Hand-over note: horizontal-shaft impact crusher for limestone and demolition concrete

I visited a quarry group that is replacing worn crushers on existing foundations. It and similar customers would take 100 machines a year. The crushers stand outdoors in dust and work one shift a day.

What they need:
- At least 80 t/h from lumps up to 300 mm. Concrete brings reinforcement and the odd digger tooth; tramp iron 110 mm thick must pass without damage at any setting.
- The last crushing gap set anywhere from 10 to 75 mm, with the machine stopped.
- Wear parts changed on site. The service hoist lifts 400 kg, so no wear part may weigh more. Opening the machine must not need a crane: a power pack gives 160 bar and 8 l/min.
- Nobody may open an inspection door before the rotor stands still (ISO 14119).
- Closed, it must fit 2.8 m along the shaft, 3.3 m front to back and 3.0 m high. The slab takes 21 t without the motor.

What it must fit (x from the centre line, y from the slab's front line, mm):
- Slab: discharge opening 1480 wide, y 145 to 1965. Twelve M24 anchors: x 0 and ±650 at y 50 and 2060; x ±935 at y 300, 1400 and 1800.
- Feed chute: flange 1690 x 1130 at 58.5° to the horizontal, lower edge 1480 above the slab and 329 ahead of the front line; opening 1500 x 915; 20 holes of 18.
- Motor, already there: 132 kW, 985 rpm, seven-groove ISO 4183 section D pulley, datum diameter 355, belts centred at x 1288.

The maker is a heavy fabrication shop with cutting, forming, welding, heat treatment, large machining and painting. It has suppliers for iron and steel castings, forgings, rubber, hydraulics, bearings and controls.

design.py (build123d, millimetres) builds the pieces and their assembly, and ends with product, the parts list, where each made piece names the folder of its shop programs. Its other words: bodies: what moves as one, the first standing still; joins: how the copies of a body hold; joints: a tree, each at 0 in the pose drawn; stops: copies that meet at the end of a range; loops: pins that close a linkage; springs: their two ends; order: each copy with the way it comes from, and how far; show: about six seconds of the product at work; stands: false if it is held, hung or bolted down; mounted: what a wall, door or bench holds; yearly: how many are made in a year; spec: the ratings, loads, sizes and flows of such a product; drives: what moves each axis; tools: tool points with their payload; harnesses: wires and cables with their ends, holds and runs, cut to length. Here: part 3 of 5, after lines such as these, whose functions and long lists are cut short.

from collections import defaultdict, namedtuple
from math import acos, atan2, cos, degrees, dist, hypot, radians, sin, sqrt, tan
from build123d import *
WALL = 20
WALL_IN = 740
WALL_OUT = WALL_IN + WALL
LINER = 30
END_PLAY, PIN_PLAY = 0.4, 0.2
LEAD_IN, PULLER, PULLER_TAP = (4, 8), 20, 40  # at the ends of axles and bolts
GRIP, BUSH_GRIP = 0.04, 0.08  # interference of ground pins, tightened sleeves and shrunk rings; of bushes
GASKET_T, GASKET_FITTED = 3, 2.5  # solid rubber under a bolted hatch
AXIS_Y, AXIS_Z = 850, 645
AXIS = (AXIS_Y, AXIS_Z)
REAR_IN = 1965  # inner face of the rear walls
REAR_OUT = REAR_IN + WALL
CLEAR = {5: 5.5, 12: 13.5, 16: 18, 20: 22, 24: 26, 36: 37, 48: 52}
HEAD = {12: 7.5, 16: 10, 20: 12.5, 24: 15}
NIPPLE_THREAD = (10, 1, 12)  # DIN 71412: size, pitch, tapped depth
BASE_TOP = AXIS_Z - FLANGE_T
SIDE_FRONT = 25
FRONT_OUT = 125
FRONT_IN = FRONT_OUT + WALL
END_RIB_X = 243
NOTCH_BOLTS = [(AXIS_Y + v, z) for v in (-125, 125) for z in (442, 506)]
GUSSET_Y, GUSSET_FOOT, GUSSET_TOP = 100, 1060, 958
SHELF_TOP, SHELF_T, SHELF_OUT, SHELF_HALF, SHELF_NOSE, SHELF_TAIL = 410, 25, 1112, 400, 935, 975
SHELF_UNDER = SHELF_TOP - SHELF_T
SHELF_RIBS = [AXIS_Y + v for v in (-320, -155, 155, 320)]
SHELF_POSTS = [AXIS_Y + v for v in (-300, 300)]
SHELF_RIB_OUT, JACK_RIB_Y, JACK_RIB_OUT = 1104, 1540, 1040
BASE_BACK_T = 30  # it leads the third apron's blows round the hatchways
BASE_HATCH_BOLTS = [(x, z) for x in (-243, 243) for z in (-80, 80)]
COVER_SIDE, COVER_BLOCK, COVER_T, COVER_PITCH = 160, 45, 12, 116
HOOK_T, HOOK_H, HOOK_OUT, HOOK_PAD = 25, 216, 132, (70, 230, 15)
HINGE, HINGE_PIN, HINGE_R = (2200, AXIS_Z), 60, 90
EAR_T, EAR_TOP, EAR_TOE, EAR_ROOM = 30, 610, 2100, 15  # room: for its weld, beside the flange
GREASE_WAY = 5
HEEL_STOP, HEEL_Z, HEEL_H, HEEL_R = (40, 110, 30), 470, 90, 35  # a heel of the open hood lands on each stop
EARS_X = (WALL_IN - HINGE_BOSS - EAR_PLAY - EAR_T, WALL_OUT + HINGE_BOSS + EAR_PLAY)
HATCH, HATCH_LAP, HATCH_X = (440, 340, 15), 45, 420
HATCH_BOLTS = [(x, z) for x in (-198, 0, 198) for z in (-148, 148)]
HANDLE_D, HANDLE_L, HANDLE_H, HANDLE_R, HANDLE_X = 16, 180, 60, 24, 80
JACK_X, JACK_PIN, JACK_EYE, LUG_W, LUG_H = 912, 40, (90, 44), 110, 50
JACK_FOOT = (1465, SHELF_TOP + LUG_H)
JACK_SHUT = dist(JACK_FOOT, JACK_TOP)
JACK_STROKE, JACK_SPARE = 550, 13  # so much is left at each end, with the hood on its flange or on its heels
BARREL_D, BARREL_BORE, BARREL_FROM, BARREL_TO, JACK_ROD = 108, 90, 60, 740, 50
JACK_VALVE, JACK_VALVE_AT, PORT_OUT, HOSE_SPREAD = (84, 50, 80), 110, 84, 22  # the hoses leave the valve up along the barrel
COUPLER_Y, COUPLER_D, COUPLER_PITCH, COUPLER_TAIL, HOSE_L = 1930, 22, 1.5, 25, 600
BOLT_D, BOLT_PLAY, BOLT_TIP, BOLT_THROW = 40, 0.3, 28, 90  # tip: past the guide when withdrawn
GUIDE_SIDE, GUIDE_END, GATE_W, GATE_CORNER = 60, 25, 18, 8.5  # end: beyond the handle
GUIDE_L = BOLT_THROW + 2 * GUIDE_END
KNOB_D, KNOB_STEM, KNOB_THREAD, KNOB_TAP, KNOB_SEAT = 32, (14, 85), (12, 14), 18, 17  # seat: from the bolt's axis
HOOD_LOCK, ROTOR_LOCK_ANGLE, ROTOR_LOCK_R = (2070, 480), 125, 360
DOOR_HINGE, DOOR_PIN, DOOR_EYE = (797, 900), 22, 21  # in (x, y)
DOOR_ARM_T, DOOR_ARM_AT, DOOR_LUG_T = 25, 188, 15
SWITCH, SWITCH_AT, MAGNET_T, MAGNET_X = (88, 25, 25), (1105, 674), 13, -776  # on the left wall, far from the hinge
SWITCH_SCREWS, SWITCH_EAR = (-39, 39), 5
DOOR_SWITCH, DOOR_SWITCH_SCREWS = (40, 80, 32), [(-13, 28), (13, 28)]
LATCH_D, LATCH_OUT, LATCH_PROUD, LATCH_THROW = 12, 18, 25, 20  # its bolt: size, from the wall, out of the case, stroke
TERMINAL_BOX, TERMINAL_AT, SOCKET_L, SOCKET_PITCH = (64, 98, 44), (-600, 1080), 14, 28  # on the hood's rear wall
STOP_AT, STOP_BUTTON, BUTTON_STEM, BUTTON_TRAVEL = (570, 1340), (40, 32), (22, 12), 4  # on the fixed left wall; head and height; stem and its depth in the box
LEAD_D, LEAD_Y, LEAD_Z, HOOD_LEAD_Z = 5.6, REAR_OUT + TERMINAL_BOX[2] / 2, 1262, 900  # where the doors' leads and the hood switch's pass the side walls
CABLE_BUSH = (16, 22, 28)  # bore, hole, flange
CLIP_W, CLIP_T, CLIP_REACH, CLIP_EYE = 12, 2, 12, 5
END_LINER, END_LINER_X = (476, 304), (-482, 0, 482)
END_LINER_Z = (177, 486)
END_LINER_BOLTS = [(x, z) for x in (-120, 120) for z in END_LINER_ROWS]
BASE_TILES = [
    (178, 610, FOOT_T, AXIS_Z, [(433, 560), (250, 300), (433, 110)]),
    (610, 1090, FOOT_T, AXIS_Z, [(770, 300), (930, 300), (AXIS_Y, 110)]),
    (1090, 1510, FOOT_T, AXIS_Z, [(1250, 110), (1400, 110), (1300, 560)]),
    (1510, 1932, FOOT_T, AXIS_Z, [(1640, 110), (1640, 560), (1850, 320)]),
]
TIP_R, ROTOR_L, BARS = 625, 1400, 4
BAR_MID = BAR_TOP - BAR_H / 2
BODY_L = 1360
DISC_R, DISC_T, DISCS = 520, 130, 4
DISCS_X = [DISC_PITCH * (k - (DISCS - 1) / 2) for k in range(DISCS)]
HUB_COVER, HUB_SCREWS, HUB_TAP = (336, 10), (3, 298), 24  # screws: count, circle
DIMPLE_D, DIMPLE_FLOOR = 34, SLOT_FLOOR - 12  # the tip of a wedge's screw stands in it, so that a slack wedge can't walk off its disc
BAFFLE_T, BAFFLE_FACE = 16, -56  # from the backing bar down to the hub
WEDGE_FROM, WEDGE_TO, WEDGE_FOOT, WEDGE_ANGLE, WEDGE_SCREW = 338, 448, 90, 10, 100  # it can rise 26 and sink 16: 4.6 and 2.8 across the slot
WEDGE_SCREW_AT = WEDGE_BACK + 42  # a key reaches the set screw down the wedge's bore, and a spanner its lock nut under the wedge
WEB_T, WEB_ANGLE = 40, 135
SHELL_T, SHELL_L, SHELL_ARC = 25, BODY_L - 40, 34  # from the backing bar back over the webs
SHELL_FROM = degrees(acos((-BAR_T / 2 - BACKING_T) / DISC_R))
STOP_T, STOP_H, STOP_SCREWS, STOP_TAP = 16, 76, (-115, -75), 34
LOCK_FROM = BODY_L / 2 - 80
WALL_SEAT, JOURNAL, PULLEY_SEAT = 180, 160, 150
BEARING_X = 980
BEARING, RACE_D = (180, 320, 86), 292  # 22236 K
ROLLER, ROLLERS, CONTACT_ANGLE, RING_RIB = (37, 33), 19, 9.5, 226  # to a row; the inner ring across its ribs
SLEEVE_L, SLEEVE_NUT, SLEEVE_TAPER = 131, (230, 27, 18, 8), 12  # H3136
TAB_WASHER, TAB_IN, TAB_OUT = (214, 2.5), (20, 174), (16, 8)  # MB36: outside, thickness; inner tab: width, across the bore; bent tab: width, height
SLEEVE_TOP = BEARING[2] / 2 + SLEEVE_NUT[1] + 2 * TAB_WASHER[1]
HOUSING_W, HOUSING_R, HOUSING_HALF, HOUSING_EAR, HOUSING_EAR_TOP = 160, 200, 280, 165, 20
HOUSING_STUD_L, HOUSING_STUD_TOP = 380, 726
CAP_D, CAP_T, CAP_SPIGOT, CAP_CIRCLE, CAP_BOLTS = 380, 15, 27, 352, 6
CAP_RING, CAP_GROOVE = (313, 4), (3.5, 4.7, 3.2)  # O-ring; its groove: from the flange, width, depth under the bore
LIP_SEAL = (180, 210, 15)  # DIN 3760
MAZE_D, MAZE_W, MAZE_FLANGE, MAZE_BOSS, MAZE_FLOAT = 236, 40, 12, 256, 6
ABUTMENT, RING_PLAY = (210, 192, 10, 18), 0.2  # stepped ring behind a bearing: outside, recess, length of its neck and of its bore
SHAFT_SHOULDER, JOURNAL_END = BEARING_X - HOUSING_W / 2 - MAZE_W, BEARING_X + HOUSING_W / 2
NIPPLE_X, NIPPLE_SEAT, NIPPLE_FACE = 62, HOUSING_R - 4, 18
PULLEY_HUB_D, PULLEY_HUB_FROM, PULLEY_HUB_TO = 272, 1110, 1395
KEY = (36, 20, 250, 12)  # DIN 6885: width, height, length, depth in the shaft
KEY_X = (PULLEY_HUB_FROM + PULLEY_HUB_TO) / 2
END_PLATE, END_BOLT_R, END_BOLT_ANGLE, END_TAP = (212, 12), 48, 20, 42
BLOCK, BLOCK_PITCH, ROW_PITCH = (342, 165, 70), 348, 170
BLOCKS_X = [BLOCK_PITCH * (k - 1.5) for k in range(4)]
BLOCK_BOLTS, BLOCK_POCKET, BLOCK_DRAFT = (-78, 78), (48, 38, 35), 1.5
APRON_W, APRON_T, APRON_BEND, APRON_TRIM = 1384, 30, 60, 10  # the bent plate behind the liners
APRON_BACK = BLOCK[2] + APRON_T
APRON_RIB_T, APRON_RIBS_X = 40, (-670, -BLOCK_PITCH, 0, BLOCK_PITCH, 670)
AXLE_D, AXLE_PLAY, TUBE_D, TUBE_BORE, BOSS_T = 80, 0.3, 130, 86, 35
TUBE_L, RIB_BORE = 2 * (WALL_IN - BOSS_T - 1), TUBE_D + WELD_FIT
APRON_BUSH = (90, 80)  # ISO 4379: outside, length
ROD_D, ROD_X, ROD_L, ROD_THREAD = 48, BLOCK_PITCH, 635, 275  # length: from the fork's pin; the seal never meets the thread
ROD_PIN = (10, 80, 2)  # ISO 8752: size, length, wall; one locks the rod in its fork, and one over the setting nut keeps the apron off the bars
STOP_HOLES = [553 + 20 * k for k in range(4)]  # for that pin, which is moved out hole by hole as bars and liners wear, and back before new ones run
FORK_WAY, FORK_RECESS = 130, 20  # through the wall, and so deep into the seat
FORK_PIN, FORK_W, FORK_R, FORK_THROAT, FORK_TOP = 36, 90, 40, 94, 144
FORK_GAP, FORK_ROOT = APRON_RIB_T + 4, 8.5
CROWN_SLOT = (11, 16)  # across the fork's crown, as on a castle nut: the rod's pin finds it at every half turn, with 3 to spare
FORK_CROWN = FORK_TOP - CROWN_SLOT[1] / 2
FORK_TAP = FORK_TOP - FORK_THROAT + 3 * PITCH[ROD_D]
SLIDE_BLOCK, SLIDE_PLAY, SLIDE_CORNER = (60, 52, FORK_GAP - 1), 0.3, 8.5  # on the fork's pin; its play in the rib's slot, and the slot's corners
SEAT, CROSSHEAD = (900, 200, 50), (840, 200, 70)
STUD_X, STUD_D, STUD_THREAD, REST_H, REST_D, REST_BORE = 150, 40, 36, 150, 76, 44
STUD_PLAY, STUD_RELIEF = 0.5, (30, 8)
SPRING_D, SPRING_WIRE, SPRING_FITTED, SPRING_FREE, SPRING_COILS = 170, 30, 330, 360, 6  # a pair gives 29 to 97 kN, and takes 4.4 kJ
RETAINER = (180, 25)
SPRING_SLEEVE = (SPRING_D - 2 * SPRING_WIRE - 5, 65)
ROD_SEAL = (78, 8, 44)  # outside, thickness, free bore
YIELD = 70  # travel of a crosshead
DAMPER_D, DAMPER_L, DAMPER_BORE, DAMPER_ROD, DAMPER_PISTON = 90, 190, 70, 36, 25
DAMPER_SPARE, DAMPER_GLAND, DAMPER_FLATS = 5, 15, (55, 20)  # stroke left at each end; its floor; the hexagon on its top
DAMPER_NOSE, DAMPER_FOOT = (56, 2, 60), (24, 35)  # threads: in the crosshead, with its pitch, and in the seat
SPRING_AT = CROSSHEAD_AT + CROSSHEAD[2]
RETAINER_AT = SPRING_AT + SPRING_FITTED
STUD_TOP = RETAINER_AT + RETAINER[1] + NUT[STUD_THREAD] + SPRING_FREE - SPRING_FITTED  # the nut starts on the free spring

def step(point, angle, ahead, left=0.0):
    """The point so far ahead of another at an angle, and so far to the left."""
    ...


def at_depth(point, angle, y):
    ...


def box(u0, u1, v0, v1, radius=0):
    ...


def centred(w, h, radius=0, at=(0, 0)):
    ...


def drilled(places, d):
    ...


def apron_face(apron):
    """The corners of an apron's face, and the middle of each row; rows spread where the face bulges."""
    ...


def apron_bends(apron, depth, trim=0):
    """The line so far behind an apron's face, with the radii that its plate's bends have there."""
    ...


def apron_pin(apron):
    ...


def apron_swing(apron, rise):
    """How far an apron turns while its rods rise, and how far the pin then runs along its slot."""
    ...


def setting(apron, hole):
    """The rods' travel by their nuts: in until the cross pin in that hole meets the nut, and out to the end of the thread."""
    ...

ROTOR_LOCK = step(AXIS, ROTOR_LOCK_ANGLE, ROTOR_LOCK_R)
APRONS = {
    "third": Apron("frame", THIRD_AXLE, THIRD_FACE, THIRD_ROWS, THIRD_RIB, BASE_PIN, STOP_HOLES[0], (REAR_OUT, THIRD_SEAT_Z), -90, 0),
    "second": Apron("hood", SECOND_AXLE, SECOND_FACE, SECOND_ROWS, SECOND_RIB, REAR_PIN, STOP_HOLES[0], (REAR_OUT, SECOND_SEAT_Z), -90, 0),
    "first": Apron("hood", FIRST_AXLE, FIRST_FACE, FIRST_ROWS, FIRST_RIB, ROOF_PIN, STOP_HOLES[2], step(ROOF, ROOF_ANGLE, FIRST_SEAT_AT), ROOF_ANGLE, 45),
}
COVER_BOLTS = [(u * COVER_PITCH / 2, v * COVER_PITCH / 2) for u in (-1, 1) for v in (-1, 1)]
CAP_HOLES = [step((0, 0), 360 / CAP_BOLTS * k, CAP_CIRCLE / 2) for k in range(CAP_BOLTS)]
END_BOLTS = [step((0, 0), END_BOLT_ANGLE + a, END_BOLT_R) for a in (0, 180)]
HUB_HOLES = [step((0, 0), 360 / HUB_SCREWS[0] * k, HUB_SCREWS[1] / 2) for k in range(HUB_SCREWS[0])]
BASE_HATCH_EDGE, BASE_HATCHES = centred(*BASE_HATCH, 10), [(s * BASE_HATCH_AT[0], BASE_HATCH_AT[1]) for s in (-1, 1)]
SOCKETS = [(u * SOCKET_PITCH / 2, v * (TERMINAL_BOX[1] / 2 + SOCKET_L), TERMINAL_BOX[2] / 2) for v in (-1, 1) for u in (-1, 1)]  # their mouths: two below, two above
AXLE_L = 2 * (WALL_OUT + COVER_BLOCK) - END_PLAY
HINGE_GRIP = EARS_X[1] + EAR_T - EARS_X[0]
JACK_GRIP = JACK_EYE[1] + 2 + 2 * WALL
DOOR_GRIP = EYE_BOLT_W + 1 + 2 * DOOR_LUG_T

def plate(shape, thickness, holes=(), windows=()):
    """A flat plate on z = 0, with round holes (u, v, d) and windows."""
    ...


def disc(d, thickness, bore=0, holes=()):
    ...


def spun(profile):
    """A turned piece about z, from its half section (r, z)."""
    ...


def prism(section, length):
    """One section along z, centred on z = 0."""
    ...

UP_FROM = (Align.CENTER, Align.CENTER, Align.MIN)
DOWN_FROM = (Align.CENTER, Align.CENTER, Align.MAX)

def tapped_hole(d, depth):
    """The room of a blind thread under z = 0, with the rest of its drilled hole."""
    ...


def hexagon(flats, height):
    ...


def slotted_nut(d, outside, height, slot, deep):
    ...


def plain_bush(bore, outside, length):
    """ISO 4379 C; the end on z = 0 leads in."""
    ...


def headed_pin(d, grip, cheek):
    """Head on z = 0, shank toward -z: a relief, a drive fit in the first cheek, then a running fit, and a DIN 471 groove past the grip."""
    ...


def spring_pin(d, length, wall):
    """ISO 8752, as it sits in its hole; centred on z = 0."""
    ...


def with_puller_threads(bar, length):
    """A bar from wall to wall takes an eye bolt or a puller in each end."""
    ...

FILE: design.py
def make_lip_seal():
    """Its lip points outward, so that spent grease passes into the labyrinth."""
    land, seat, width = LIP_SEAL[0] / 2, LIP_SEAL[1] / 2 + 0.15, LIP_SEAL[2]
    return spun([(land + 3, 0), (seat, 0), (seat, width), (seat - 3, width), (seat - 3, 3), (land + 5.5, 3), (land + 3.5, width - 2),
                 (land + 1, width - 2), (land - 0.6, width - 4)])


def labyrinth_ring(bore):
    """The flange, with two grease grooves, stands on z = 0; the lip seal runs on the sleeve."""
    r, land = MAZE_D / 2, LIP_SEAL[0] / 2
    grooves = [p for z in (3, 7.5) for p in ((r, z), (r - 3, z), (r - 3, z + 2.5), (r, z + 2.5))]
    return spun([(r - 1, 0), (r, 1), *grooves, (r, MAZE_FLANGE), (land, MAZE_FLANGE), (land, MAZE_W - 4), (land - 1.5, MAZE_W), *bore])


def make_labyrinth_ring():
    """Shrunk on, against the shaft's shoulder."""
    bore = (JOURNAL - 2 * GRIP) / 2
    return labyrinth_ring([(bore + 1, MAZE_W), (bore, MAZE_W - 1), (bore, 2.5), (bore + 2.5, 0)])


def make_outer_labyrinth_ring():
    """A slip fit on the pulley's seat: the pulley clamps it to the journal's end, and it comes off with the cover."""
    bore, nose, hub = (PULLEY_SEAT + RING_PLAY) / 2, LIP_SEAL[0] / 2, JOURNAL_END + MAZE_W - PULLEY_HUB_FROM
    return labyrinth_ring([(bore + 2, MAZE_W), (bore, MAZE_W - 2), (bore, hub + 1), (bore + 1, hub), (nose, hub), (nose, 0)])


def make_abutment_ring():
    """Sets the bearing's place: it reaches from the inner labyrinth ring over the adapter sleeve's tail to the bearing's inner ring."""
    outside, recess, neck, seat = ABUTMENT
    bore, land, length = (JOURNAL + RING_PLAY) / 2, LIP_SEAL[0] / 2, (HOUSING_W - BEARING[2]) / 2
    return spun([(bore, 0), (land, 0), (land, neck), (outside / 2, neck), (outside / 2, length), (recess / 2, length), (recess / 2, seat), (bore, seat)])


def make_locating_ring():
    return disc(BEARING[1] - 0.2, (HOUSING_W - BEARING[2]) / 2 - CAP_SPIGOT, RACE_D)


def make_bearing_outer():
    with BuildPart() as piece:
        Cylinder(BEARING[1] / 2, BEARING[2])
        Sphere(RACE_D / 2 + 0.03, mode=Mode.SUBTRACT)
    return piece.part


def taper(z):
    """The radius of the sleeve's taper."""
    return (BEARING[0] + (BEARING[2] / 2 - z) / SLEEVE_TAPER) / 2


def barrel_roller():
    r, half = ROLLER[0] / 2, ROLLER[1] / 2
    end = r - 1.1 * half ** 2 / RACE_D
    with BuildPart() as piece:
        with BuildSketch(Plane.XZ):
            with BuildLine():
                Polyline((end, -half), (0, -half), (0, half), (end, half))
                ThreePointArc((end, half), (r, 0), (end, -half))
            make_face()
        revolve(axis=Axis.Z)
    return piece.part


def make_bearing_inner():
    """The inner ring with its two rows of rollers and the cage between them, as one"""
    half, roller = BEARING[2] / 2, barrel_roller()
    middle = step((0, 0), CONTACT_ANGLE, (RACE_D - ROLLER[0]) / 2)
    inner, outer = (step(middle, CONTACT_ANGLE, 2 - ROLLER[0] / 2, s * (ROLLER[1] / 2 + 0.5)) for s in (-1, 1))
    side = [step(inner, CONTACT_ANGLE, 0.6 * ROLLER[0]), inner, outer, at_depth(outer, CONTACT_ANGLE, RING_RIB / 2), (RING_RIB / 2, half)]
    ring = spun([*[(r, -z) for r, z in side[::-1]], *side, *[(taper(z) - GRIP / 2, z) for z in (half, -half)]])
    with BuildPart() as piece:
        add(ring)
        for s in (-1, 1):
            with PolarLocations(middle[0], ROLLERS, 90 * s / ROLLERS):
                with Locations(Pos(0, 0, s * middle[1]) * Rot(0, -s * CONTACT_ANGLE, 0)):
                    add(roller)
    return piece.part


def make_adapter_sleeve():
    bore, tail, neck = (JOURNAL - GRIP) / 2, SLEEVE_TOP - SLEEVE_L, BEARING[2] / 2
    blank = spun([(bore, tail), (taper(tail), tail), (taper(neck), neck), (taper(neck), SLEEVE_TOP), (bore, SLEEVE_TOP)])
    with BuildPart() as piece:
        add(blank)
        for width, start in ((TAB_WASHER[1], tail), (TAB_IN[0] + 1, neck - 2)):  # its slit widens for the washer's tab
            with Locations((bore, 0, start)):
                Box(bore, width, SLEEVE_L, align=UP_FROM, mode=Mode.SUBTRACT)
    return piece.part


def make_tab_washer():
    """Only the outer tab that is bent into the nut's slot is drawn"""
    (outside, thickness), bore = TAB_WASHER, BEARING[0] / 2
    ring, beyond = disc(outside, thickness, BEARING[0] + END_PLAY), (Align.MIN, Align.CENTER, Align.MIN)
    with BuildPart() as piece:
        add(ring)
        with Locations((TAB_IN[1] - bore, 0)):
            Box(outside / 2 + thickness + bore - TAB_IN[1], TAB_IN[0], thickness, align=beyond)
        with Locations((outside / 2, 0)):
            Box(thickness, *TAB_OUT, align=beyond)
    return piece.part


def make_sleeve_nut():
    return slotted_nut(BEARING[0], *SLEEVE_NUT)


def make_housing_stud():
    return spun([(0, 0), (12, 0), (12, -HOUSING_STUD_L), (0, -HOUSING_STUD_L)])


def make_grease_nipple():
    flats = hexagon(11, 6)
    stem = spun([(0, -6), (5, -6), (5, 1), (3, 6), (2.2, 12), (3.25, 14), (3.25, 16), (2, 18), (0, 18)])
    with BuildPart() as piece:
        add([flats, stem])
    return piece.part


# ---------------------------------------------------------------- aprons and their adjusters
def make_apron_liner():
    """The working face is z = 0; the pockets keep the bolt heads from turning. Sides, pockets and holes have draft."""
    back = BLOCK[2]
    hole, neck = CLEAR[24] / 2 + 1, back - BLOCK_POCKET[2]
    with BuildPart() as piece:
        with BuildSketch(Plane.XY.offset(back)):
            RectangleRounded(*BLOCK[:2], 8)
        extrude(amount=-back, taper=BLOCK_DRAFT)
        fillet(piece.edges().group_by(Axis.Z)[0], 4)
        with BuildSketch(Plane.XY.offset(BLOCK_POCKET[2])):
            with Locations(*[(x, 0) for x in BLOCK_BOLTS]):
                RectangleRounded(*BLOCK_POCKET[:2], 5)
        extrude(amount=-BLOCK_POCKET[2], taper=-BLOCK_DRAFT, mode=Mode.SUBTRACT)
        fillet(piece.edges(Select.LAST).group_by(Axis.Z)[-1], 1)
        with Locations(*[(x, 0, BLOCK_POCKET[2]) for x in BLOCK_BOLTS]):
            Cone(hole, hole - neck * tan(radians(BLOCK_DRAFT)), neck, align=UP_FROM, mode=Mode.SUBTRACT)
    return piece.part


def apron_plate(apron):
    """Drawn in (y, z), with a flat for each row of liners."""
    front, back = (apron_bends(apron, depth, APRON_TRIM) for depth in (BLOCK[2], APRON_BACK))
    blank = prism(front + back[::-1], APRON_W)
    with BuildPart() as piece:
        add(blank)
        with Locations(*[Plane(at, z_dir=way) for at, way in apron_holes(apron)]):
            Cylinder(CLEAR[24] / 2, APRON_T, align=UP_FROM, mode=Mode.SUBTRACT)
    return piece.part


def apron_holes(apron):
    """Where each liner bolt enters the plate, and its way."""
    return [((*step(at, slope, 0, BLOCK[2]), x + u), (*step((0, 0), slope, 0, 1), 0))
            for at, slope in zip(apron_face(apron)[1], apron.rows) for x in BLOCKS_X for u in BLOCK_BOLTS]


def make_first_apron_plate():
    return apron_plate(APRONS["first"])


def make_second_apron_plate():
    return apron_plate(APRONS["second"])


def make_third_apron_plate():
    return apron_plate(APRONS["third"])


def slide_run(apron):
    """How far the slide blocks run each way, from the last setting for worn bars to the whole yield at the widest."""
    narrow, wide = setting(apron, STOP_HOLES[-1])
    runs = [apron_swing(apron, rise)[1] for rise in range(narrow, wide + YIELD + 1)]
    return round(min(runs)) - 1, round(max(runs)) + 1


def pin_slot(apron):
    (start, end), more, half = slide_run(apron), SLIDE_BLOCK[0] / 2 + SLIDE_CORNER, (SLIDE_BLOCK[1] + SLIDE_PLAY) / 2
    return [(*step(apron_pin(apron), apron.slope, u, v), r) for u, v, r in box(start - more, end + more, -half, half, SLIDE_CORNER)]


def apron_rib(apron):
    """Its front edge carries the plate; the slide block on the fork's pin runs in its slot."""
    return plate(apron_bends(apron, APRON_BACK) + apron.rib, APRON_RIB_T, [(*apron.axle, RIB_BORE)], [pin_slot(apron)])


def make_first_apron_rib():
    return apron_rib(APRONS["first"])


def make_second_apron_rib():
    return apron_rib(APRONS["second"])


def make_third_apron_rib():
    return apron_rib(APRONS["third"])


def make_apron_tube():
    seat, end = APRON_BUSH[0] / 2, TUBE_L / 2
    half = [(TUBE_BORE / 2, end - APRON_BUSH[1]), (seat, end - APRON_BUSH[1]), (seat, end - 1), (seat + 1, end), (TUBE_D / 2, end)]
    return spun(half + [(r, -z) for r, z in half[::-1]])


def make_apron_bush():
    return plain_bush(AXLE_D, *APRON_BUSH)


def make_apron_axle():
    r, end, (lead, run) = (AXLE_D - AXLE_PLAY) / 2, AXLE_L / 2, LEAD_IN
    return with_puller_threads(spun([(0, -end), (r - lead, -end), (r, run - end), (r, end - run), (r - lead, end), (0, end)]), AXLE_L)

def make_adjuster_seat():
    holes = [(s * x, 0, d) for s in (-1, 1) for x, d in ((ROD_X, CLEAR[ROD_D]), (STUD_X, STUD_THREAD))]
    blank = plate(centred(*SEAT[:2], 15), SEAT[2], [*holes, (0, 0, DAMPER_FOOT[0])])
    with BuildPart() as piece:
        add(blank)
        with Locations((-ROD_X, 0), (ROD_X, 0)):
            Cylinder(FORK_WAY / 2, FORK_RECESS, align=UP_FROM, mode=Mode.SUBTRACT)
    return piece.part


def make_crosshead_rest():
    return disc(REST_D, REST_H, REST_BORE)


def make_crosshead():
    holes = [(s * x, 0, d) for s in (-1, 1) for x, d in ((ROD_X, ROD_D + STUD_PLAY), (STUD_X, STUD_D + STUD_PLAY))]
    return plate(centred(*CROSSHEAD[:2], 30), CROSSHEAD[2], [*holes, (0, 0, DAMPER_NOSE[0])])


def make_damper_case():
    """Its shoulder stands on the crosshead, at z = 0."""
    (nose, _, long), rod = DAMPER_NOSE, DAMPER_ROD / 2 + 0.05
    top, flats = DAMPER_GLAND + DAMPER_PISTON + YIELD + 2 * DAMPER_SPARE, hexagon(*DAMPER_FLATS)
    case = spun([(rod, -long), (nose / 2, -long), (nose / 2, 0), (DAMPER_D / 2, 0), (DAMPER_D / 2, DAMPER_L, 4), (0, DAMPER_L),
                 (0, top), (DAMPER_BORE / 2, top), (DAMPER_BORE / 2, DAMPER_GLAND), (rod, DAMPER_GLAND)])
    with BuildPart() as piece:
        add(case)
        with Locations((0, 0, DAMPER_L)):
            add(flats)
    return piece.part


def make_damper_rod():
    """Its hexagon stands on the adjuster's seat, at z = 0."""
    (foot, long), r, piston = DAMPER_FOOT, DAMPER_ROD / 2, DAMPER_BORE / 2 - 0.05
    under, flats = SPRING_AT - SEAT[2] + DAMPER_GLAND + DAMPER_SPARE + YIELD, hexagon(DAMPER_ROD + 5, HEAD[foot])
    rod = spun([(0, -long), (foot / 2, -long), (foot / 2, 0), (r, 0), (r, under), (piston, under), (piston, under + DAMPER_PISTON), (0, under + DAMPER_PISTON)])
    with BuildPart() as piece:
        add([rod, flats])
    return piece.part


def make_spring_sleeve():
    """Centres the spring, and meets the retainer before the spring is solid."""
    return disc(SPRING_SLEEVE[0], SPRING_FITTED - YIELD, SPRING_SLEEVE[1])


def make_spring_stud():
    r, thread, top = STUD_D / 2, STUD_THREAD / 2, STUD_TOP
    root, relief = STUD_RELIEF[0] / 2, STUD_RELIEF[1]

    def end(tip, shoulder, way):
        lead = way * (thread - root)
        return [(0, tip), (root, tip), (thread, tip + lead), (thread, shoulder - way * relief), (root, shoulder - way * relief + lead), (root, shoulder), (r, shoulder)]

    return spun(end(1, SEAT[2], 1) + end(top, RETAINER_AT, -1)[::-1])


def make_apron_spring():
    """As fitted, with closed and ground ends."""
    radius, closed = (SPRING_D - SPRING_WIRE) / 2, SPRING_WIRE + 1
    turns, per_turn = SPRING_COILS + 2, 12
    opening = (SPRING_FITTED - turns * closed) / SPRING_COILS
    line = [(radius * cos(radians(360 * t)), radius * sin(radians(360 * t)), closed * t + opening * min(max(t - 1, 0), SPRING_COILS))
            for t in (k / per_turn for k in range(int(turns * per_turn) + 1))]
    with BuildPart() as piece:
        with BuildLine():
            path = Spline(*line)
        with BuildSketch(Plane(path @ 0, z_dir=path % 0)):
            Circle(SPRING_WIRE / 2)
        sweep(is_frenet=True)
        Cylinder(SPRING_D, SPRING_FITTED, align=UP_FROM, mode=Mode.INTERSECT)
    return piece.part


def make_spring_retainer():
    return disc(*RETAINER, CLEAR[STUD_THREAD])


def make_adjusting_rod():
    """z = 0 is the axis of the fork's pin; the foot is screwed through the fork's crown."""
    r = ROD_D / 2
    blank = spun([(0, FORK_THROAT), (r - 4, FORK_THROAT), (r, FORK_THROAT + 4), (r, ROD_L - 4), (r - 4, ROD_L), (0, ROD_L)])
    with BuildPart() as piece:
        add(blank)
        with Locations(*[Plane((0, r, z), z_dir=(0, 1, 0)) for z in (FORK_CROWN, *STOP_HOLES)]):
            Hole(ROD_PIN[0] / 2)
    return piece.part


def make_slide_block():
    return plate(centred(*SLIDE_BLOCK[:2]), SLIDE_BLOCK[2], [(0, 0, FORK_PIN)])


def make_rod_pin():
    return spring_pin(*ROD_PIN)


def make_rod_fork():
    tap = tapped_hole(ROD_D, FORK_TAP)
    with BuildPart() as piece:
        with BuildSketch(Plane.YZ):
            Circle(FORK_R)
            Rectangle(2 * FORK_R, FORK_TOP, align=(Align.CENTER, Align.MIN))
            Circle(FORK_PIN / 2, mode=Mode.SUBTRACT)
        extrude(amount=FORK_W / 2, both=True)
        with BuildSketch(Plane.XZ):
            RectangleRounded(FORK_GAP, 2 * FORK_THROAT, FORK_ROOT)
        extrude(amount=FORK_R, both=True, mode=Mode.SUBTRACT)
        with Locations((0, 0, FORK_TOP)):
            add(tap, mode=Mode.SUBTRACT)
            Box(CROWN_SLOT[0], 2 * FORK_R, CROWN_SLOT[1], align=DOWN_FROM, mode=Mode.SUBTRACT)
    return piece.part


def make_rod_seal():
    return disc(*ROD_SEAL)


# ---------------------------------------------------------------- pins, jacks and fasteners
def make_hinge_pin():
    """Grease goes from a nipple in its head to the middle of the bush."""
    blank, head = headed_pin(HINGE_PIN, HINGE_GRIP, EAR_T), HINGE_PIN / 5
    size, pitch, deep = NIPPLE_THREAD
    with BuildPart() as piece:
        add(blank)
        with Locations((0, 0, head)):
            CounterBoreHole((size - pitch) / 2, size / 2, deep, head + HINGE_GRIP / 2 + GREASE_WAY)
        with Locations(Plane((0, 0, -HINGE_GRIP / 2), z_dir=(0, 1, 0))):
            Cylinder(GREASE_WAY / 2, HINGE_PIN, align=UP_FROM, mode=Mode.SUBTRACT)
    return piece.part


def make_jack_pin():
    return headed_pin(JACK_PIN, JACK_GRIP, WALL)


def make_fork_pin():
    return headed_pin(FORK_PIN, FORK_W, (FORK_W - FORK_GAP) / 2)


def make_door_pin():
    return headed_pin(DOOR_PIN, DOOR_GRIP, DOOR_LUG_T)


def make_jack_barrel():
    """The foot's pin lies along x, the barrel along z; the load-holding valve and its tube are on the +y side."""
    r = BARREL_D / 2
    tube = spun([(0, BARREL_FROM), (r - 6, BARREL_FROM), (r, BARREL_FROM + 6), (r, BARREL_TO - 30), (r + 3, BARREL_TO - 30), (r + 3, BARREL_TO - 4),
                 (r - 1, BARREL_TO), (JACK_ROD / 2 + 0.05, BARREL_TO), (JACK_ROD / 2 + 0.05, BARREL_FROM + 75 + JACK_STROKE),
                 (BARREL_BORE / 2, BARREL_FROM + 75 + JACK_STROKE), (BARREL_BORE / 2, BARREL_FROM + 25), (0, BARREL_FROM + 25)])
    with BuildPart() as piece:
        with BuildSketch(Plane.YZ):
            Circle(JACK_EYE[0] / 2)
            Rectangle(JACK_EYE[0] - 10, BARREL_FROM, align=(Align.CENTER, Align.MIN))
            Circle(JACK_PIN / 2, mode=Mode.SUBTRACT)
        extrude(amount=JACK_EYE[1] / 2, both=True)
        add(tube)
        with Locations((0, r - 4, JACK_VALVE_AT)):
            Box(*JACK_VALVE, align=(Align.CENTER, Align.MIN, Align.CENTER))
        with Locations((0, r + 12, JACK_VALVE_AT)):
            Cylinder(6, BARREL_TO - 70 - JACK_VALVE_AT, align=UP_FROM)
        with Locations((0, r - 4, BARREL_TO - 70)):
            Box(26, 28, 26, align=(Align.CENTER, Align.MIN, Align.CENTER))
    return piece.part


def make_jack_rod():
    r, piston, foot = JACK_ROD / 2, BARREL_BORE / 2 - 0.05, BARREL_FROM + 25 + JACK_SPARE
    rod = spun([(0, foot), (piston, foot), (piston, foot + 50), (r, foot + 50), (r, BARREL_TO + 8), (r + 10, BARREL_TO + 8),
                (r + 10, JACK_SHUT - 62), (r - 4, JACK_SHUT - 52), (0, JACK_SHUT - 52)])
    with BuildPart() as piece:
        with BuildSketch(Plane.YZ):
            with Locations((0, JACK_SHUT)):
                Circle(JACK_EYE[0] / 2)
                Rectangle(JACK_ROD, 65, align=(Align.CENTER, Align.MAX))
                Circle(JACK_PIN / 2, mode=Mode.SUBTRACT)
        extrude(amount=JACK_EYE[1] / 2, both=True)
        add(rod)
    return piece.part


def make_oil_coupler():
    """ISO 7241 A plug on z = 0; its threaded tail passes the shelf and takes the hose."""
    flats, tail = hexagon(30, 12), -SHELF_T - COUPLER_TAIL
    stem = spun([(4, tail), (8, tail), (8, -SHELF_T - 4), (COUPLER_D / 2, -SHELF_T - 4), (COUPLER_D / 2, 18), (8.6, 20), (8.6, 40), (4, 40)])
    with BuildPart() as piece:
        add([flats, stem])
        Hole(4)
    return piece.part


def eared_case(width, depth, height):
    """A moulded case on z = 0, with an ear for a screw at each end."""
    ears = plate(centred(*SWITCH[:2], 3), SWITCH_EAR, [(x, 0, CLEAR[5]) for x in SWITCH_SCREWS])
    with BuildPart() as piece:
        add(ears)
        with BuildSketch():
            RectangleRounded(width, depth, 3)
        extrude(amount=height)
    return piece.part


def make_hood_switch():
    return eared_case(SWITCH[0] - 24, *SWITCH[1:])


def make_switch_magnet():
    return eared_case(SWITCH[0] - 24, SWITCH[1], MAGNET_T)


def socket_box(sockets):
    case = eared_case(*TERMINAL_BOX)
    with BuildPart() as piece:
        add(case)
        with Locations(*[Plane(mouth, z_dir=(0, mouth[1], 0)) for mouth in sockets]):
            Cylinder(6, SOCKET_L, align=DOWN_FROM)
    return piece.part


def make_terminal_box():
    """Three M12 sockets put both door switches and the hood switch in series; the fourth takes the plant's guard circuit and its release."""
    return socket_box(SOCKETS)


def make_stop_box():
    """The upper M12 socket is the button's own. The lower two join the rotor lock's switch to the plant's guard circuit and its release."""
    case = socket_box(SOCKETS[:3])
    with BuildPart() as piece:
        add(case)
        with Locations((0, 0, TERMINAL_BOX[2])):
            Hole(BUTTON_STEM[0] / 2 + 0.1, BUTTON_STEM[1] + BUTTON_TRAVEL)
    return piece.part


def make_stop_button():
    """z = 0 is the box's lid."""
    (head, top), (stem, deep) = STOP_BUTTON, BUTTON_STEM
    return spun([(0, -deep), (stem / 2, -deep), (stem / 2, top / 2), (head / 2, top / 2 + 4), (head / 2, top, 6), (0, top)])


def make_door_switch():
    """Lies on the wall at z = 0, its bolt along y. Its contacts close only while the bolt is fully shot."""
    case = plate(centred(*DOOR_SWITCH[:2], 2), DOOR_SWITCH[2], drilled(DOOR_SWITCH_SCREWS, CLEAR[5]))
    with BuildPart() as piece:
        add(case)
        with Locations(Plane((0, DOOR_SWITCH[1] / 2, LATCH_OUT), z_dir=(0, 1, 0))):
            Hole(LATCH_D / 2 + 0.1, 3 * LATCH_THROW)
    return piece.part


def make_switch_bolt():
    """As shot by its spring; z = 0 is the end of the switch's case."""
    r = LATCH_D / 2
    return spun([(0, -2 * LATCH_THROW), (r, -2 * LATCH_THROW), (r, LATCH_PROUD - 2), (r - 2, LATCH_PROUD), (0, LATCH_PROUD)])


def make_cable_clip():
    """A lined P-clip on z = 0; the lead runs along x, beside the screw."""
    tab = plate(box(-CLIP_W / 2, CLIP_W / 2, -CLIP_W / 2, CLIP_REACH), CLIP_T, [(0, 0, CLEAR[5])])
    with BuildPart() as piece:
        add(tab)
        with Locations(Plane((0, CLIP_REACH, CLIP_EYE), z_dir=(1, 0, 0))):
            Cylinder(LEAD_D / 2 + CLIP_T, CLIP_W)
            Cylinder(LEAD_D / 2, CLIP_W, mode=Mode.SUBTRACT)
    return piece.part


def make_cable_bush():
    bore, hole, flange = (d / 2 for d in CABLE_BUSH)
    return spun([(bore, 3, 2), (flange, 3, 2), (flange, 0), (hole + 0.2, 0), (hole + 0.2, 1 - WALL), (hole - 1, -1 - WALL), (bore, -1 - WALL)])


# ---------------------------------------------------------------- places
UP, DOWN, FRONT, REAR, RIGHT, LEFT = (0, 0, 1), (0, 0, -1), (0, -1, 0), (0, 1, 0), (1, 0, 0), (-1, 0, 0)
SIDES = {1: "right", -1: "left"}
FLIP = Rot(180, 0, 0)


def on_side(s, x, thickness, at=(0, 0), angle=0):
    """For a plate drawn in (y, z) that lies from x outward on side s."""
    return Pos(x if s > 0 else -x - thickness, *at) * Plane.YZ.location * Rot(0, 0, angle)


def across(s, y, thickness, x=0, z=0):
    """For a plate drawn in (x, z) that lies from y rearward; s = -1 turns it over to the left."""
    return Pos(s * x, y + thickness * (s > 0), z) * Rot(0, 0, 90 - 90 * s) * Plane.XZ.location


def level(s, z, thickness, x=0, y=0):
    """For a plate drawn in (x, y) that lies from z upward; s = -1 turns it over to the left."""
    return Pos(s * x, y, z + thickness * (s < 0)) * Rot(0, 90 - 90 * s, 0)


def sloped(at, angle, x=0):
    """x stays; y runs from a point (y, z) at an angle."""
    return Pos(x, *at) * Rot(angle, 0, 0)


def outward(s, x, at, angle=0):
    """z points out of side s, y up."""
    return Pos(s * x, *at) * Rot(0, 0, 90 - 90 * s) * Plane.YZ.location * Rot(0, 0, angle)


def inward(s, x, at):
    """z points from side s into the chamber, y up."""
    return outward(-s, -x, at)


def on_rear(x, z):
    """z points out of the rear wall, y up."""
    return Pos(x, REAR_OUT, z) * Rot(-90, 0, 180)


def way_of(place, local=UP):
    return tuple(round(v, 6) + 0.0 for v in (place * Pos(*local)).position - place.position)


def point_of(place, *local):
    return [round(v, 3) for v in (place * Pos(*local)).position]


# Pins: size, grip, the piece that holds them, and how many of those there are to a pin
PINS = {"Hinge pin": (HINGE_PIN, HINGE_GRIP, "Hinge ear", 2), "Jack pin": (JACK_PIN, JACK_GRIP, "Jack lug", 2),
        "Door pin": (DOOR_PIN, DOOR_GRIP, "Door lug", 2), "Fork pin": (FORK_PIN, FORK_W, "Rod fork", 1)}
# Locks: the guide's seat, and the way along its x that the handle is lifted
LOCKS = {**{f"{side} hood lock": (outward(s, EARS_X[1] + EAR_T, HOOD_LOCK), s) for s, side in SIDES.items()},
         "rotor lock": (outward(-1, WALL_OUT, ROTOR_LOCK), 1)}
PLACES, BODIES, JOINS = defaultdict(list), defaultdict(list, frame=[]), []
LATCHES = {}  # guard-locking switches: the body that each is on, its place, and its case and bolt


class Group:
    """A sub-assembly: it notes each copy's place, body and joins, and the order in which the copies go on."""

    def __init__(self, name, body="frame"):
        self.name, self.body, self.steps = name, body, []

    def put(self, piece, places, way=UP, travel=100, body=None, path=None, apart=True, **joins):
        """Adds copies that come from one way; weld=, press= and so on name what each is joined to."""
        names = []
        for place in places if isinstance(places, list) else [places]:
            PLACES[piece].append(place)
            names.append(f"{piece}-{len(PLACES[piece])}")
        BODIES[body or self.body] += names
        JOINS.extend([name, other, how] for how, others in joins.items() for other in others for name in names)
        for batch in [names] if apart else [[name] for name in names]:
            self.fit(batch, way, travel, path)
        return names

    def fit(self, names, way, travel, path=None):
        move = {"path": path} if path else {"from": way, "travel": travel}
        self.steps.append({"put": list(names), **(move if self.steps else {})})

    def together(self, count):
        """The last steps are the parts of one bought unit."""
        last = self.steps[-count:]
        self.steps[-count:] = [{**last[0], "put": [name for s in last for name in s["put"]]}]

    def take(self, group, way=UP, travel=100, path=None):
        self.fit([f"@{group.name}"], way, travel, path)
        self.steps.insert(-1, {"group": group.name, "steps": group.steps})

    def bolt_liners(self, seats, bolt="Liner bolt", wall=WALL, nut="Liner nut"):
        """Bolts from the chamber, nuts outside; the seats lie on the liners' backs."""
        self.put(bolt, [seat * Pos(0, 0, LINER) for seat in seats], way_of(seats[0]), 95)
        self.put(nut, [seat * Pos(0, 0, -wall) * FLIP for seat in seats], way_of(seats[0], DOWN), 35)

    def line_end(self, piece, tiles, bolts, way):
        self.put(piece, tiles, way, END_LINER[1] + 50)
        self.bolt_liners([tile * Pos(u, v) for tile in tiles for u, v in bolts])

    def line_sides(self, kind, tiles):
        """The tiles are handed, but for the one under the shaft."""
        for s in SIDES:
            for letter, (y0, y1, *_, bolts) in zip("ABCDEFGHIJ", tiles):
                handed = y0 + y1 != 2 * AXIS_Y
                name = f"Left {kind.lower()}" if handed and s < 0 else kind
                self.put(f"{name} liner {letter}", inward(s, WALL_IN, (0 if handed or s < 0 else y0 + y1, 0)), (-s, 0, 0))
                self.bolt_liners([inward(s, WALL_IN, at) for at in bolts], "Bare liner bolt")

    def pin(self, piece, head, body=None):
        """A headed pin, tight in the cheek under its head, and its circlip."""
        d, grip, cheek, cheeks = PINS[piece]
        names = self.put(piece, head, way_of(head), grip + 20, body, press=[f"{cheek}-{cheeks * (len(PLACES[piece]) + 1)}"])
        self.put(f"Circlip {d}", head * Pos(0, 0, -grip - 0.55) * FLIP, way_of(head, DOWN), 20, body, clamp=names)

    def hook(self, s, at, wall):
        pad = self.put("Hook pad", outward(s, WALL_OUT, at), (s, 0, 0), weld=wall)
        self.put("Lifting hook", across(s, at[0] - HOOK_T / 2, HOOK_T, WALL_OUT + HOOK_PAD[2], at[1]), (s, 0, 0), weld=pad)

    def square_covers(self, at, angle):
        for s in SIDES:
            seat = outward(s, WALL_OUT + COVER_BLOCK, at, angle)
            self.put("Square cover", seat, (s, 0, 0))
            self.put("Cover bolt", [seat * Pos(u, v, COVER_T) for u, v in COVER_BOLTS], (s, 0, 0), 45)

    def felt(self, s, angle, wall):
        place = on_side(s, WALL_IN, WALL, AXIS, angle)
        self.put("Shaft felt", place, (0, *(round(v, 4) for v in step((0, 0), angle + 45, -1))), 30, glue=wall)

    def hatch(self, seat, piece="Hatch", bolts=HATCH_BOLTS, handles=(Pos(-HANDLE_X, 0), Pos(HANDLE_X, 0))):
        hatch, place, out = Group(f"{piece.lower()} {len(PLACES[piece]) + 1}", self.body), seat * Pos(0, 0, GASKET_FITTED), way_of(seat)
        lid = hatch.put(piece, place)
        hatch.put("Hatch handle", [place * Pos(0, 0, HATCH[2]) * handle for handle in handles], out, weld=lid)
        hatch.put(f"{piece} gasket", place * Pos(0, 0, -GASKET_T), way_of(seat, DOWN), glue=lid)
        self.take(hatch, out)
        self.put("Cover bolt", [place * Pos(u, v, HATCH[2]) for u, v in bolts], out, 45)

    def clips(self, places):
        self.put("Cable clip", places, way_of(places[0]), 40)
        self.put("Switch screw", [place * Pos(0, 0, CLIP_T) for place in places], way_of(places[0]), 40)

    def apron_seats(self, apron, host, walls):
        """The adjuster's seat on its host, and a block and a boss for the axle on each side wall."""
        place = sloped(apron.seat, apron.slope)
        seat = self.put("Adjuster seat", place, way_of(place), weld=host)
        self.put("Crosshead rest", [place * Pos(s * STUD_X, 0, SEAT[2]) for s in SIDES], way_of(place), weld=seat)
        for s, wall in walls.items():
            self.put("Axle block", outward(s, WALL_OUT, apron.axle, apron.covers), (s, 0, 0), weld=wall)
            self.put("Axle boss", outward(s, WALL_IN - BOSS_T, apron.axle), (-s, 0, 0), weld=wall)

    def lock_guide(self, name, host):
        seat, hand = LOCKS[name]
        self.put("Lock guide", seat * level(hand, 0, GUIDE_L), way_of(seat), weld=host)

    def lock_bolt(self, name):
        seat, _ = LOCKS[name]
        self.put("Lock bolt", seat, way_of(seat), GUIDE_L + BOLT_TIP + 20, name)
        self.put("Lock handle", seat * Pos(0, -KNOB_SEAT, GUIDE_L - GUIDE_END) * Rot(90, 0, 0), DOWN, 40, name)

    def guard_lock(self, case, bolt, place, body):
        """A guard-locking switch is slid along the wall until its bolt stands in the hole."""
        path = [[-(LATCH_PROUD + 5) * v for v in way_of(place, REAR)], [120 * v for v in way_of(place)]]
        self.put(case, place, path=path)
        self.put(bolt, place * Pos(0, DOOR_SWITCH[1] / 2, LATCH_OUT) * Rot(-90, 0, 0), body=body, path=path)
        self.together(2)
        LATCHES[body] = (self.body, place, self.steps[-1]["put"])
        self.put("Door switch screw", [place * Pos(*at, DOOR_SWITCH[2]) for at in DOOR_SWITCH_SCREWS], way_of(place), 120)

    def jack_lugs(self, s, at, angle, way, host):
        near = JACK_EYE[1] / 2 + 1
        self.put("Jack lug", [on_side(s, JACK_X + x, WALL, at, angle) for x in (-near - WALL, near)], way, weld=host)


def build_base():
    base = Group("base")
    foot = base.put("Foot plate", Pos())
    walls = {s: base.put("Base side", on_side(s, WALL_IN, WALL), weld=foot) for s in SIDES}
    sides = walls[1] + walls[-1]
    front = base.put("Base end", across(1, FRONT_OUT, WALL), travel=650, weld=foot + sides)
    rear = base.put("Base back", across(1, REAR_OUT - BASE_BACK_T, BASE_BACK_T), travel=650, weld=foot + sides)
    base.put("End rib", [on_side(s, END_RIB_X - WALL / 2, WALL, (SIDE_FRONT, 0)) for s in SIDES], FRONT, 150, weld=foot + front)
    base.apron_seats(APRONS["third"], rear, walls)
    for s, wall in walls.items():
        out = (s, 0, 0)
        base.put("Gusset", across(s, GUSSET_Y, WALL), out, 350, weld=foot + wall)
        gusset = base.put("Gusset", across(s, REAR_IN, WALL), out, 350, weld=foot + wall)
        ribs = base.put("Shelf rib", [across(s, y - WALL / 2, WALL) for y in SHELF_RIBS], out, 350, weld=foot + wall)
        ribs += base.put("Jack rib", across(s, JACK_RIB_Y, WALL), out, 350, weld=foot + wall)
        shelf = base.put("Shelf", level(s, SHELF_UNDER, SHELF_T), out, 400, weld=wall + ribs)
        base.put("Shelf post", [across(s, y - WALL / 2, WALL) for y in SHELF_POSTS], travel=250, weld=wall + shelf)
        base.put("Bearing pad", Pos(s * BEARING_X, AXIS_Y, SHELF_TOP), weld=shelf)
        base.jack_lugs(s, JACK_FOOT, 0, UP, shelf)
        base.put("Heel stop", on_rear(s * (WALL_IN + WALL / 2), HEEL_Z), REAR, weld=rear + gusset)
        for x, host in zip(EARS_X, (rear, gusset)):
            ear = base.put("Hinge ear", on_side(s, x, EAR_T), REAR, 150, weld=foot + host)
        base.lock_guide(f"{SIDES[s]} hood lock", ear)
    base.put("Base front flange", Pos(0, 0, BASE_TOP), weld=sides + front)
    base.put("Base rear flange", Pos(0, 0, BASE_TOP), weld=sides + rear)
    for z in END_LINER_Z:
        base.line_end("End liner", [across(-1, FRONT_IN, LINER, x, z) for x in END_LINER_X], END_LINER_BOLTS, REAR)
    base.line_sides("Base", BASE_TILES)
    for s in SIDES:
        notch = base.put("Notch plate", on_side(s, WALL_IN, WALL), travel=260)
        for angle in (180, 270):
            base.felt(s, angle, notch)
        base.bolt_liners([inward(s, WALL_IN, at) for at in NOTCH_BOLTS], "Bare liner bolt", nut="Bare liner nut")
    hang_apron(base, "third", path=[[0, -550, 0], [0, 0, 700]])
    for at in BASE_HATCHES:
        base.hatch(on_rear(*at), "Base hatch", BASE_HATCH_BOLTS, [Rot(0, 0, 90)])
    return base


def build_rotor():
    rotor = Group("rotor", "rotor")
    axis = outward(1, 0, AXIS)
    slots = [axis * Rot(0, 0, 360 / BARS * k) for k in range(BARS)]
    hub = rotor.put("Hub tube", axis)
    discs, webs = [], []
    for x in DISCS_X:
        discs += rotor.put("Rotor disc", axis * Pos(0, 0, x - DISC_T / 2), RIGHT, BODY_L, weld=hub + webs[-BARS:])
        if x < DISCS_X[-1]:
            between = [slot * Rot(0, 0, WEB_ANGLE) * Pos(0, WEB_T / 2, x + DISC_T / 2) * Rot(90, 0, 0) for slot in slots]
            webs += rotor.put("Rotor web", between, RIGHT, BODY_L, weld=hub + discs[-1:])
    for k, slot in enumerate(slots):
        baffle = rotor.put("Rotor baffle", slot * on_side(1, BAFFLE_FACE - BAFFLE_T, 0), way_of(slot, REAR), 400, weld=hub + discs)
        bar = rotor.put("Backing bar", slot, RIGHT, ROTOR_L, weld=discs + baffle)
        shell = slot * Rot(0, 0, SHELL_FROM)
        rotor.put("Rotor shell", shell, way_of(shell * Rot(0, 0, SHELL_ARC / 2), RIGHT), weld=discs + bar + webs[k::BARS])
    shaft = rotor.put("Shaft", axis, RIGHT, 1800)
    for s in SIDES:
        rotor.put("Locking assembly", outward(s, LOCK_FROM, AXIS), (s, 0, 0), 800, press=shaft + hub)
        cover = axis * Rot(90 - 90 * s, 0, 0) * Pos(0, 0, BODY_L / 2)
        rotor.put("Hub cover", cover, (s, 0, 0), 800)
        rotor.put("Hub screw", [cover * Pos(u, v, HUB_COVER[1]) for u, v in HUB_HOLES], (s, 0, 0))
    rotor.put("Blow bar", slots, RIGHT, ROTOR_L)
    for x in DISCS_X:
        rotor.put("Wedge", [slot * Pos(0, 0, x) for slot in slots], RIGHT, ROTOR_L / 2 + DISC_T - x)
        rotor.put("Wedge nut", [slot * Pos(WEDGE_SCREW_AT, WEDGE_FROM, x) * Rot(90, 0, 0) for slot in slots], RIGHT, ROTOR_L / 2 + DISC_T - x)
    for slot in slots:
        screws = [slot * Pos(WEDGE_SCREW_AT, DIMPLE_FLOOR + WEDGE_SCREW, x) * Rot(-90, 0, 0) for x in DISCS_X]
        rotor.put("Wedge screw", screws, way_of(screws[0]), 350)
    for s in SIDES:
        out = (s, 0, 0)
        stops = [slot * Pos(0, BAR_MID, s * BODY_L / 2) * Rot(90 - 90 * s, 0, 0) for slot in slots]
        rotor.put("End stop", stops, out)
        rotor.put("Stop screw", [stop * Pos(u, 0, STOP_T) for stop in stops for u in STOP_SCREWS], out)
        fit_bearing(rotor, s, shaft)
    rotor.put("Pulley key", Pos(KEY_X, AXIS_Y, AXIS_Z + PULLEY_SEAT / 2 - KEY[3]))
    rotor.put("Pulley", axis, RIGHT, 320, press=shaft)
    rotor.put("End plate", axis * Pos(0, 0, PULLEY_HUB_TO), RIGHT)
    rotor.put("End bolt", [axis * Pos(u, v, PULLEY_HUB_TO + END_PLATE[1]) for u, v in END_BOLTS], RIGHT)
    return rotor


def build_cover(name, piece, place):
    group = Group(f"{name} cover")
    cover = group.put(piece, place)
    if piece == "Open cover":
        group.put("Lip seal", place, way_of(place, DOWN), 60, press=cover)
    group.put("Cover ring", place * Pos(0, 0, -CAP_GROOVE[0] - CAP_GROOVE[1] / 2), way_of(place, DOWN), 40)
    return group


def fit_bearing(rotor, s, shaft):
    """The bearing at the pulley is located by two rings; the other floats."""
    out, middle, half = (s, 0, 0), outward(s, BEARING_X, AXIS), BEARING[2] / 2
    inner, outer = middle * Pos(0, 0, -HOUSING_W / 2) * Rot(0, 180, 0), middle * Pos(0, 0, HOUSING_W / 2)
    rotor.put("Labyrinth ring", outward(s, SHAFT_SHOULDER, AXIS), out, 550, press=shaft)
    rotor.take(build_cover(f"{SIDES[s]} inner", "Open cover", inner), out, 550)
    rotor.put("Bearing housing", middle, out, 550, "frame")
    rotor.put("Bearing cover bolt", [inner * Pos(u, v, CAP_T) for u, v in CAP_HOLES], (-s, 0, 0), 45, "frame", apart=False)
    if s > 0:
        rotor.put("Locating ring", middle * Pos(0, 0, -half) * FLIP, out, 550, "frame")
    rotor.put("Abutment ring", middle * Pos(0, 0, -HOUSING_W / 2), out, 550)
    sleeve = rotor.put("Adapter sleeve", middle, out, 550, press=shaft)
    rotor.put("Bearing inner", middle, out, 550, press=sleeve)
    rotor.put("Bearing outer", middle, out, 550, "frame")
    rotor.together(2)
    rotor.put("Tab washer", middle * Pos(0, 0, half), out, 450)
    rotor.put("Sleeve nut", middle * Pos(0, 0, half + TAB_WASHER[1]), out, 450)
    if s > 0:
        rotor.put("Locating ring", middle * Pos(0, 0, half), out, 450, "frame")
    rotor.take(build_cover(f"{SIDES[s]} outer", "Open cover" if s > 0 else "Blind cover", outer), out, 400)
    if s > 0:
        rotor.put("Outer labyrinth ring", outer * Pos(0, 0, MAZE_W) * FLIP, out, 400)
    rotor.put("Bearing cover bolt", [outer * Pos(u, v, CAP_T) for u, v in CAP_HOLES], out, 45, "frame")
    rotor.put("Grease nipple", [Pos(s * BEARING_X + x, AXIS_Y, AXIS_Z + NIPPLE_SEAT) for x in (-NIPPLE_X, NIPPLE_X)], body="frame")
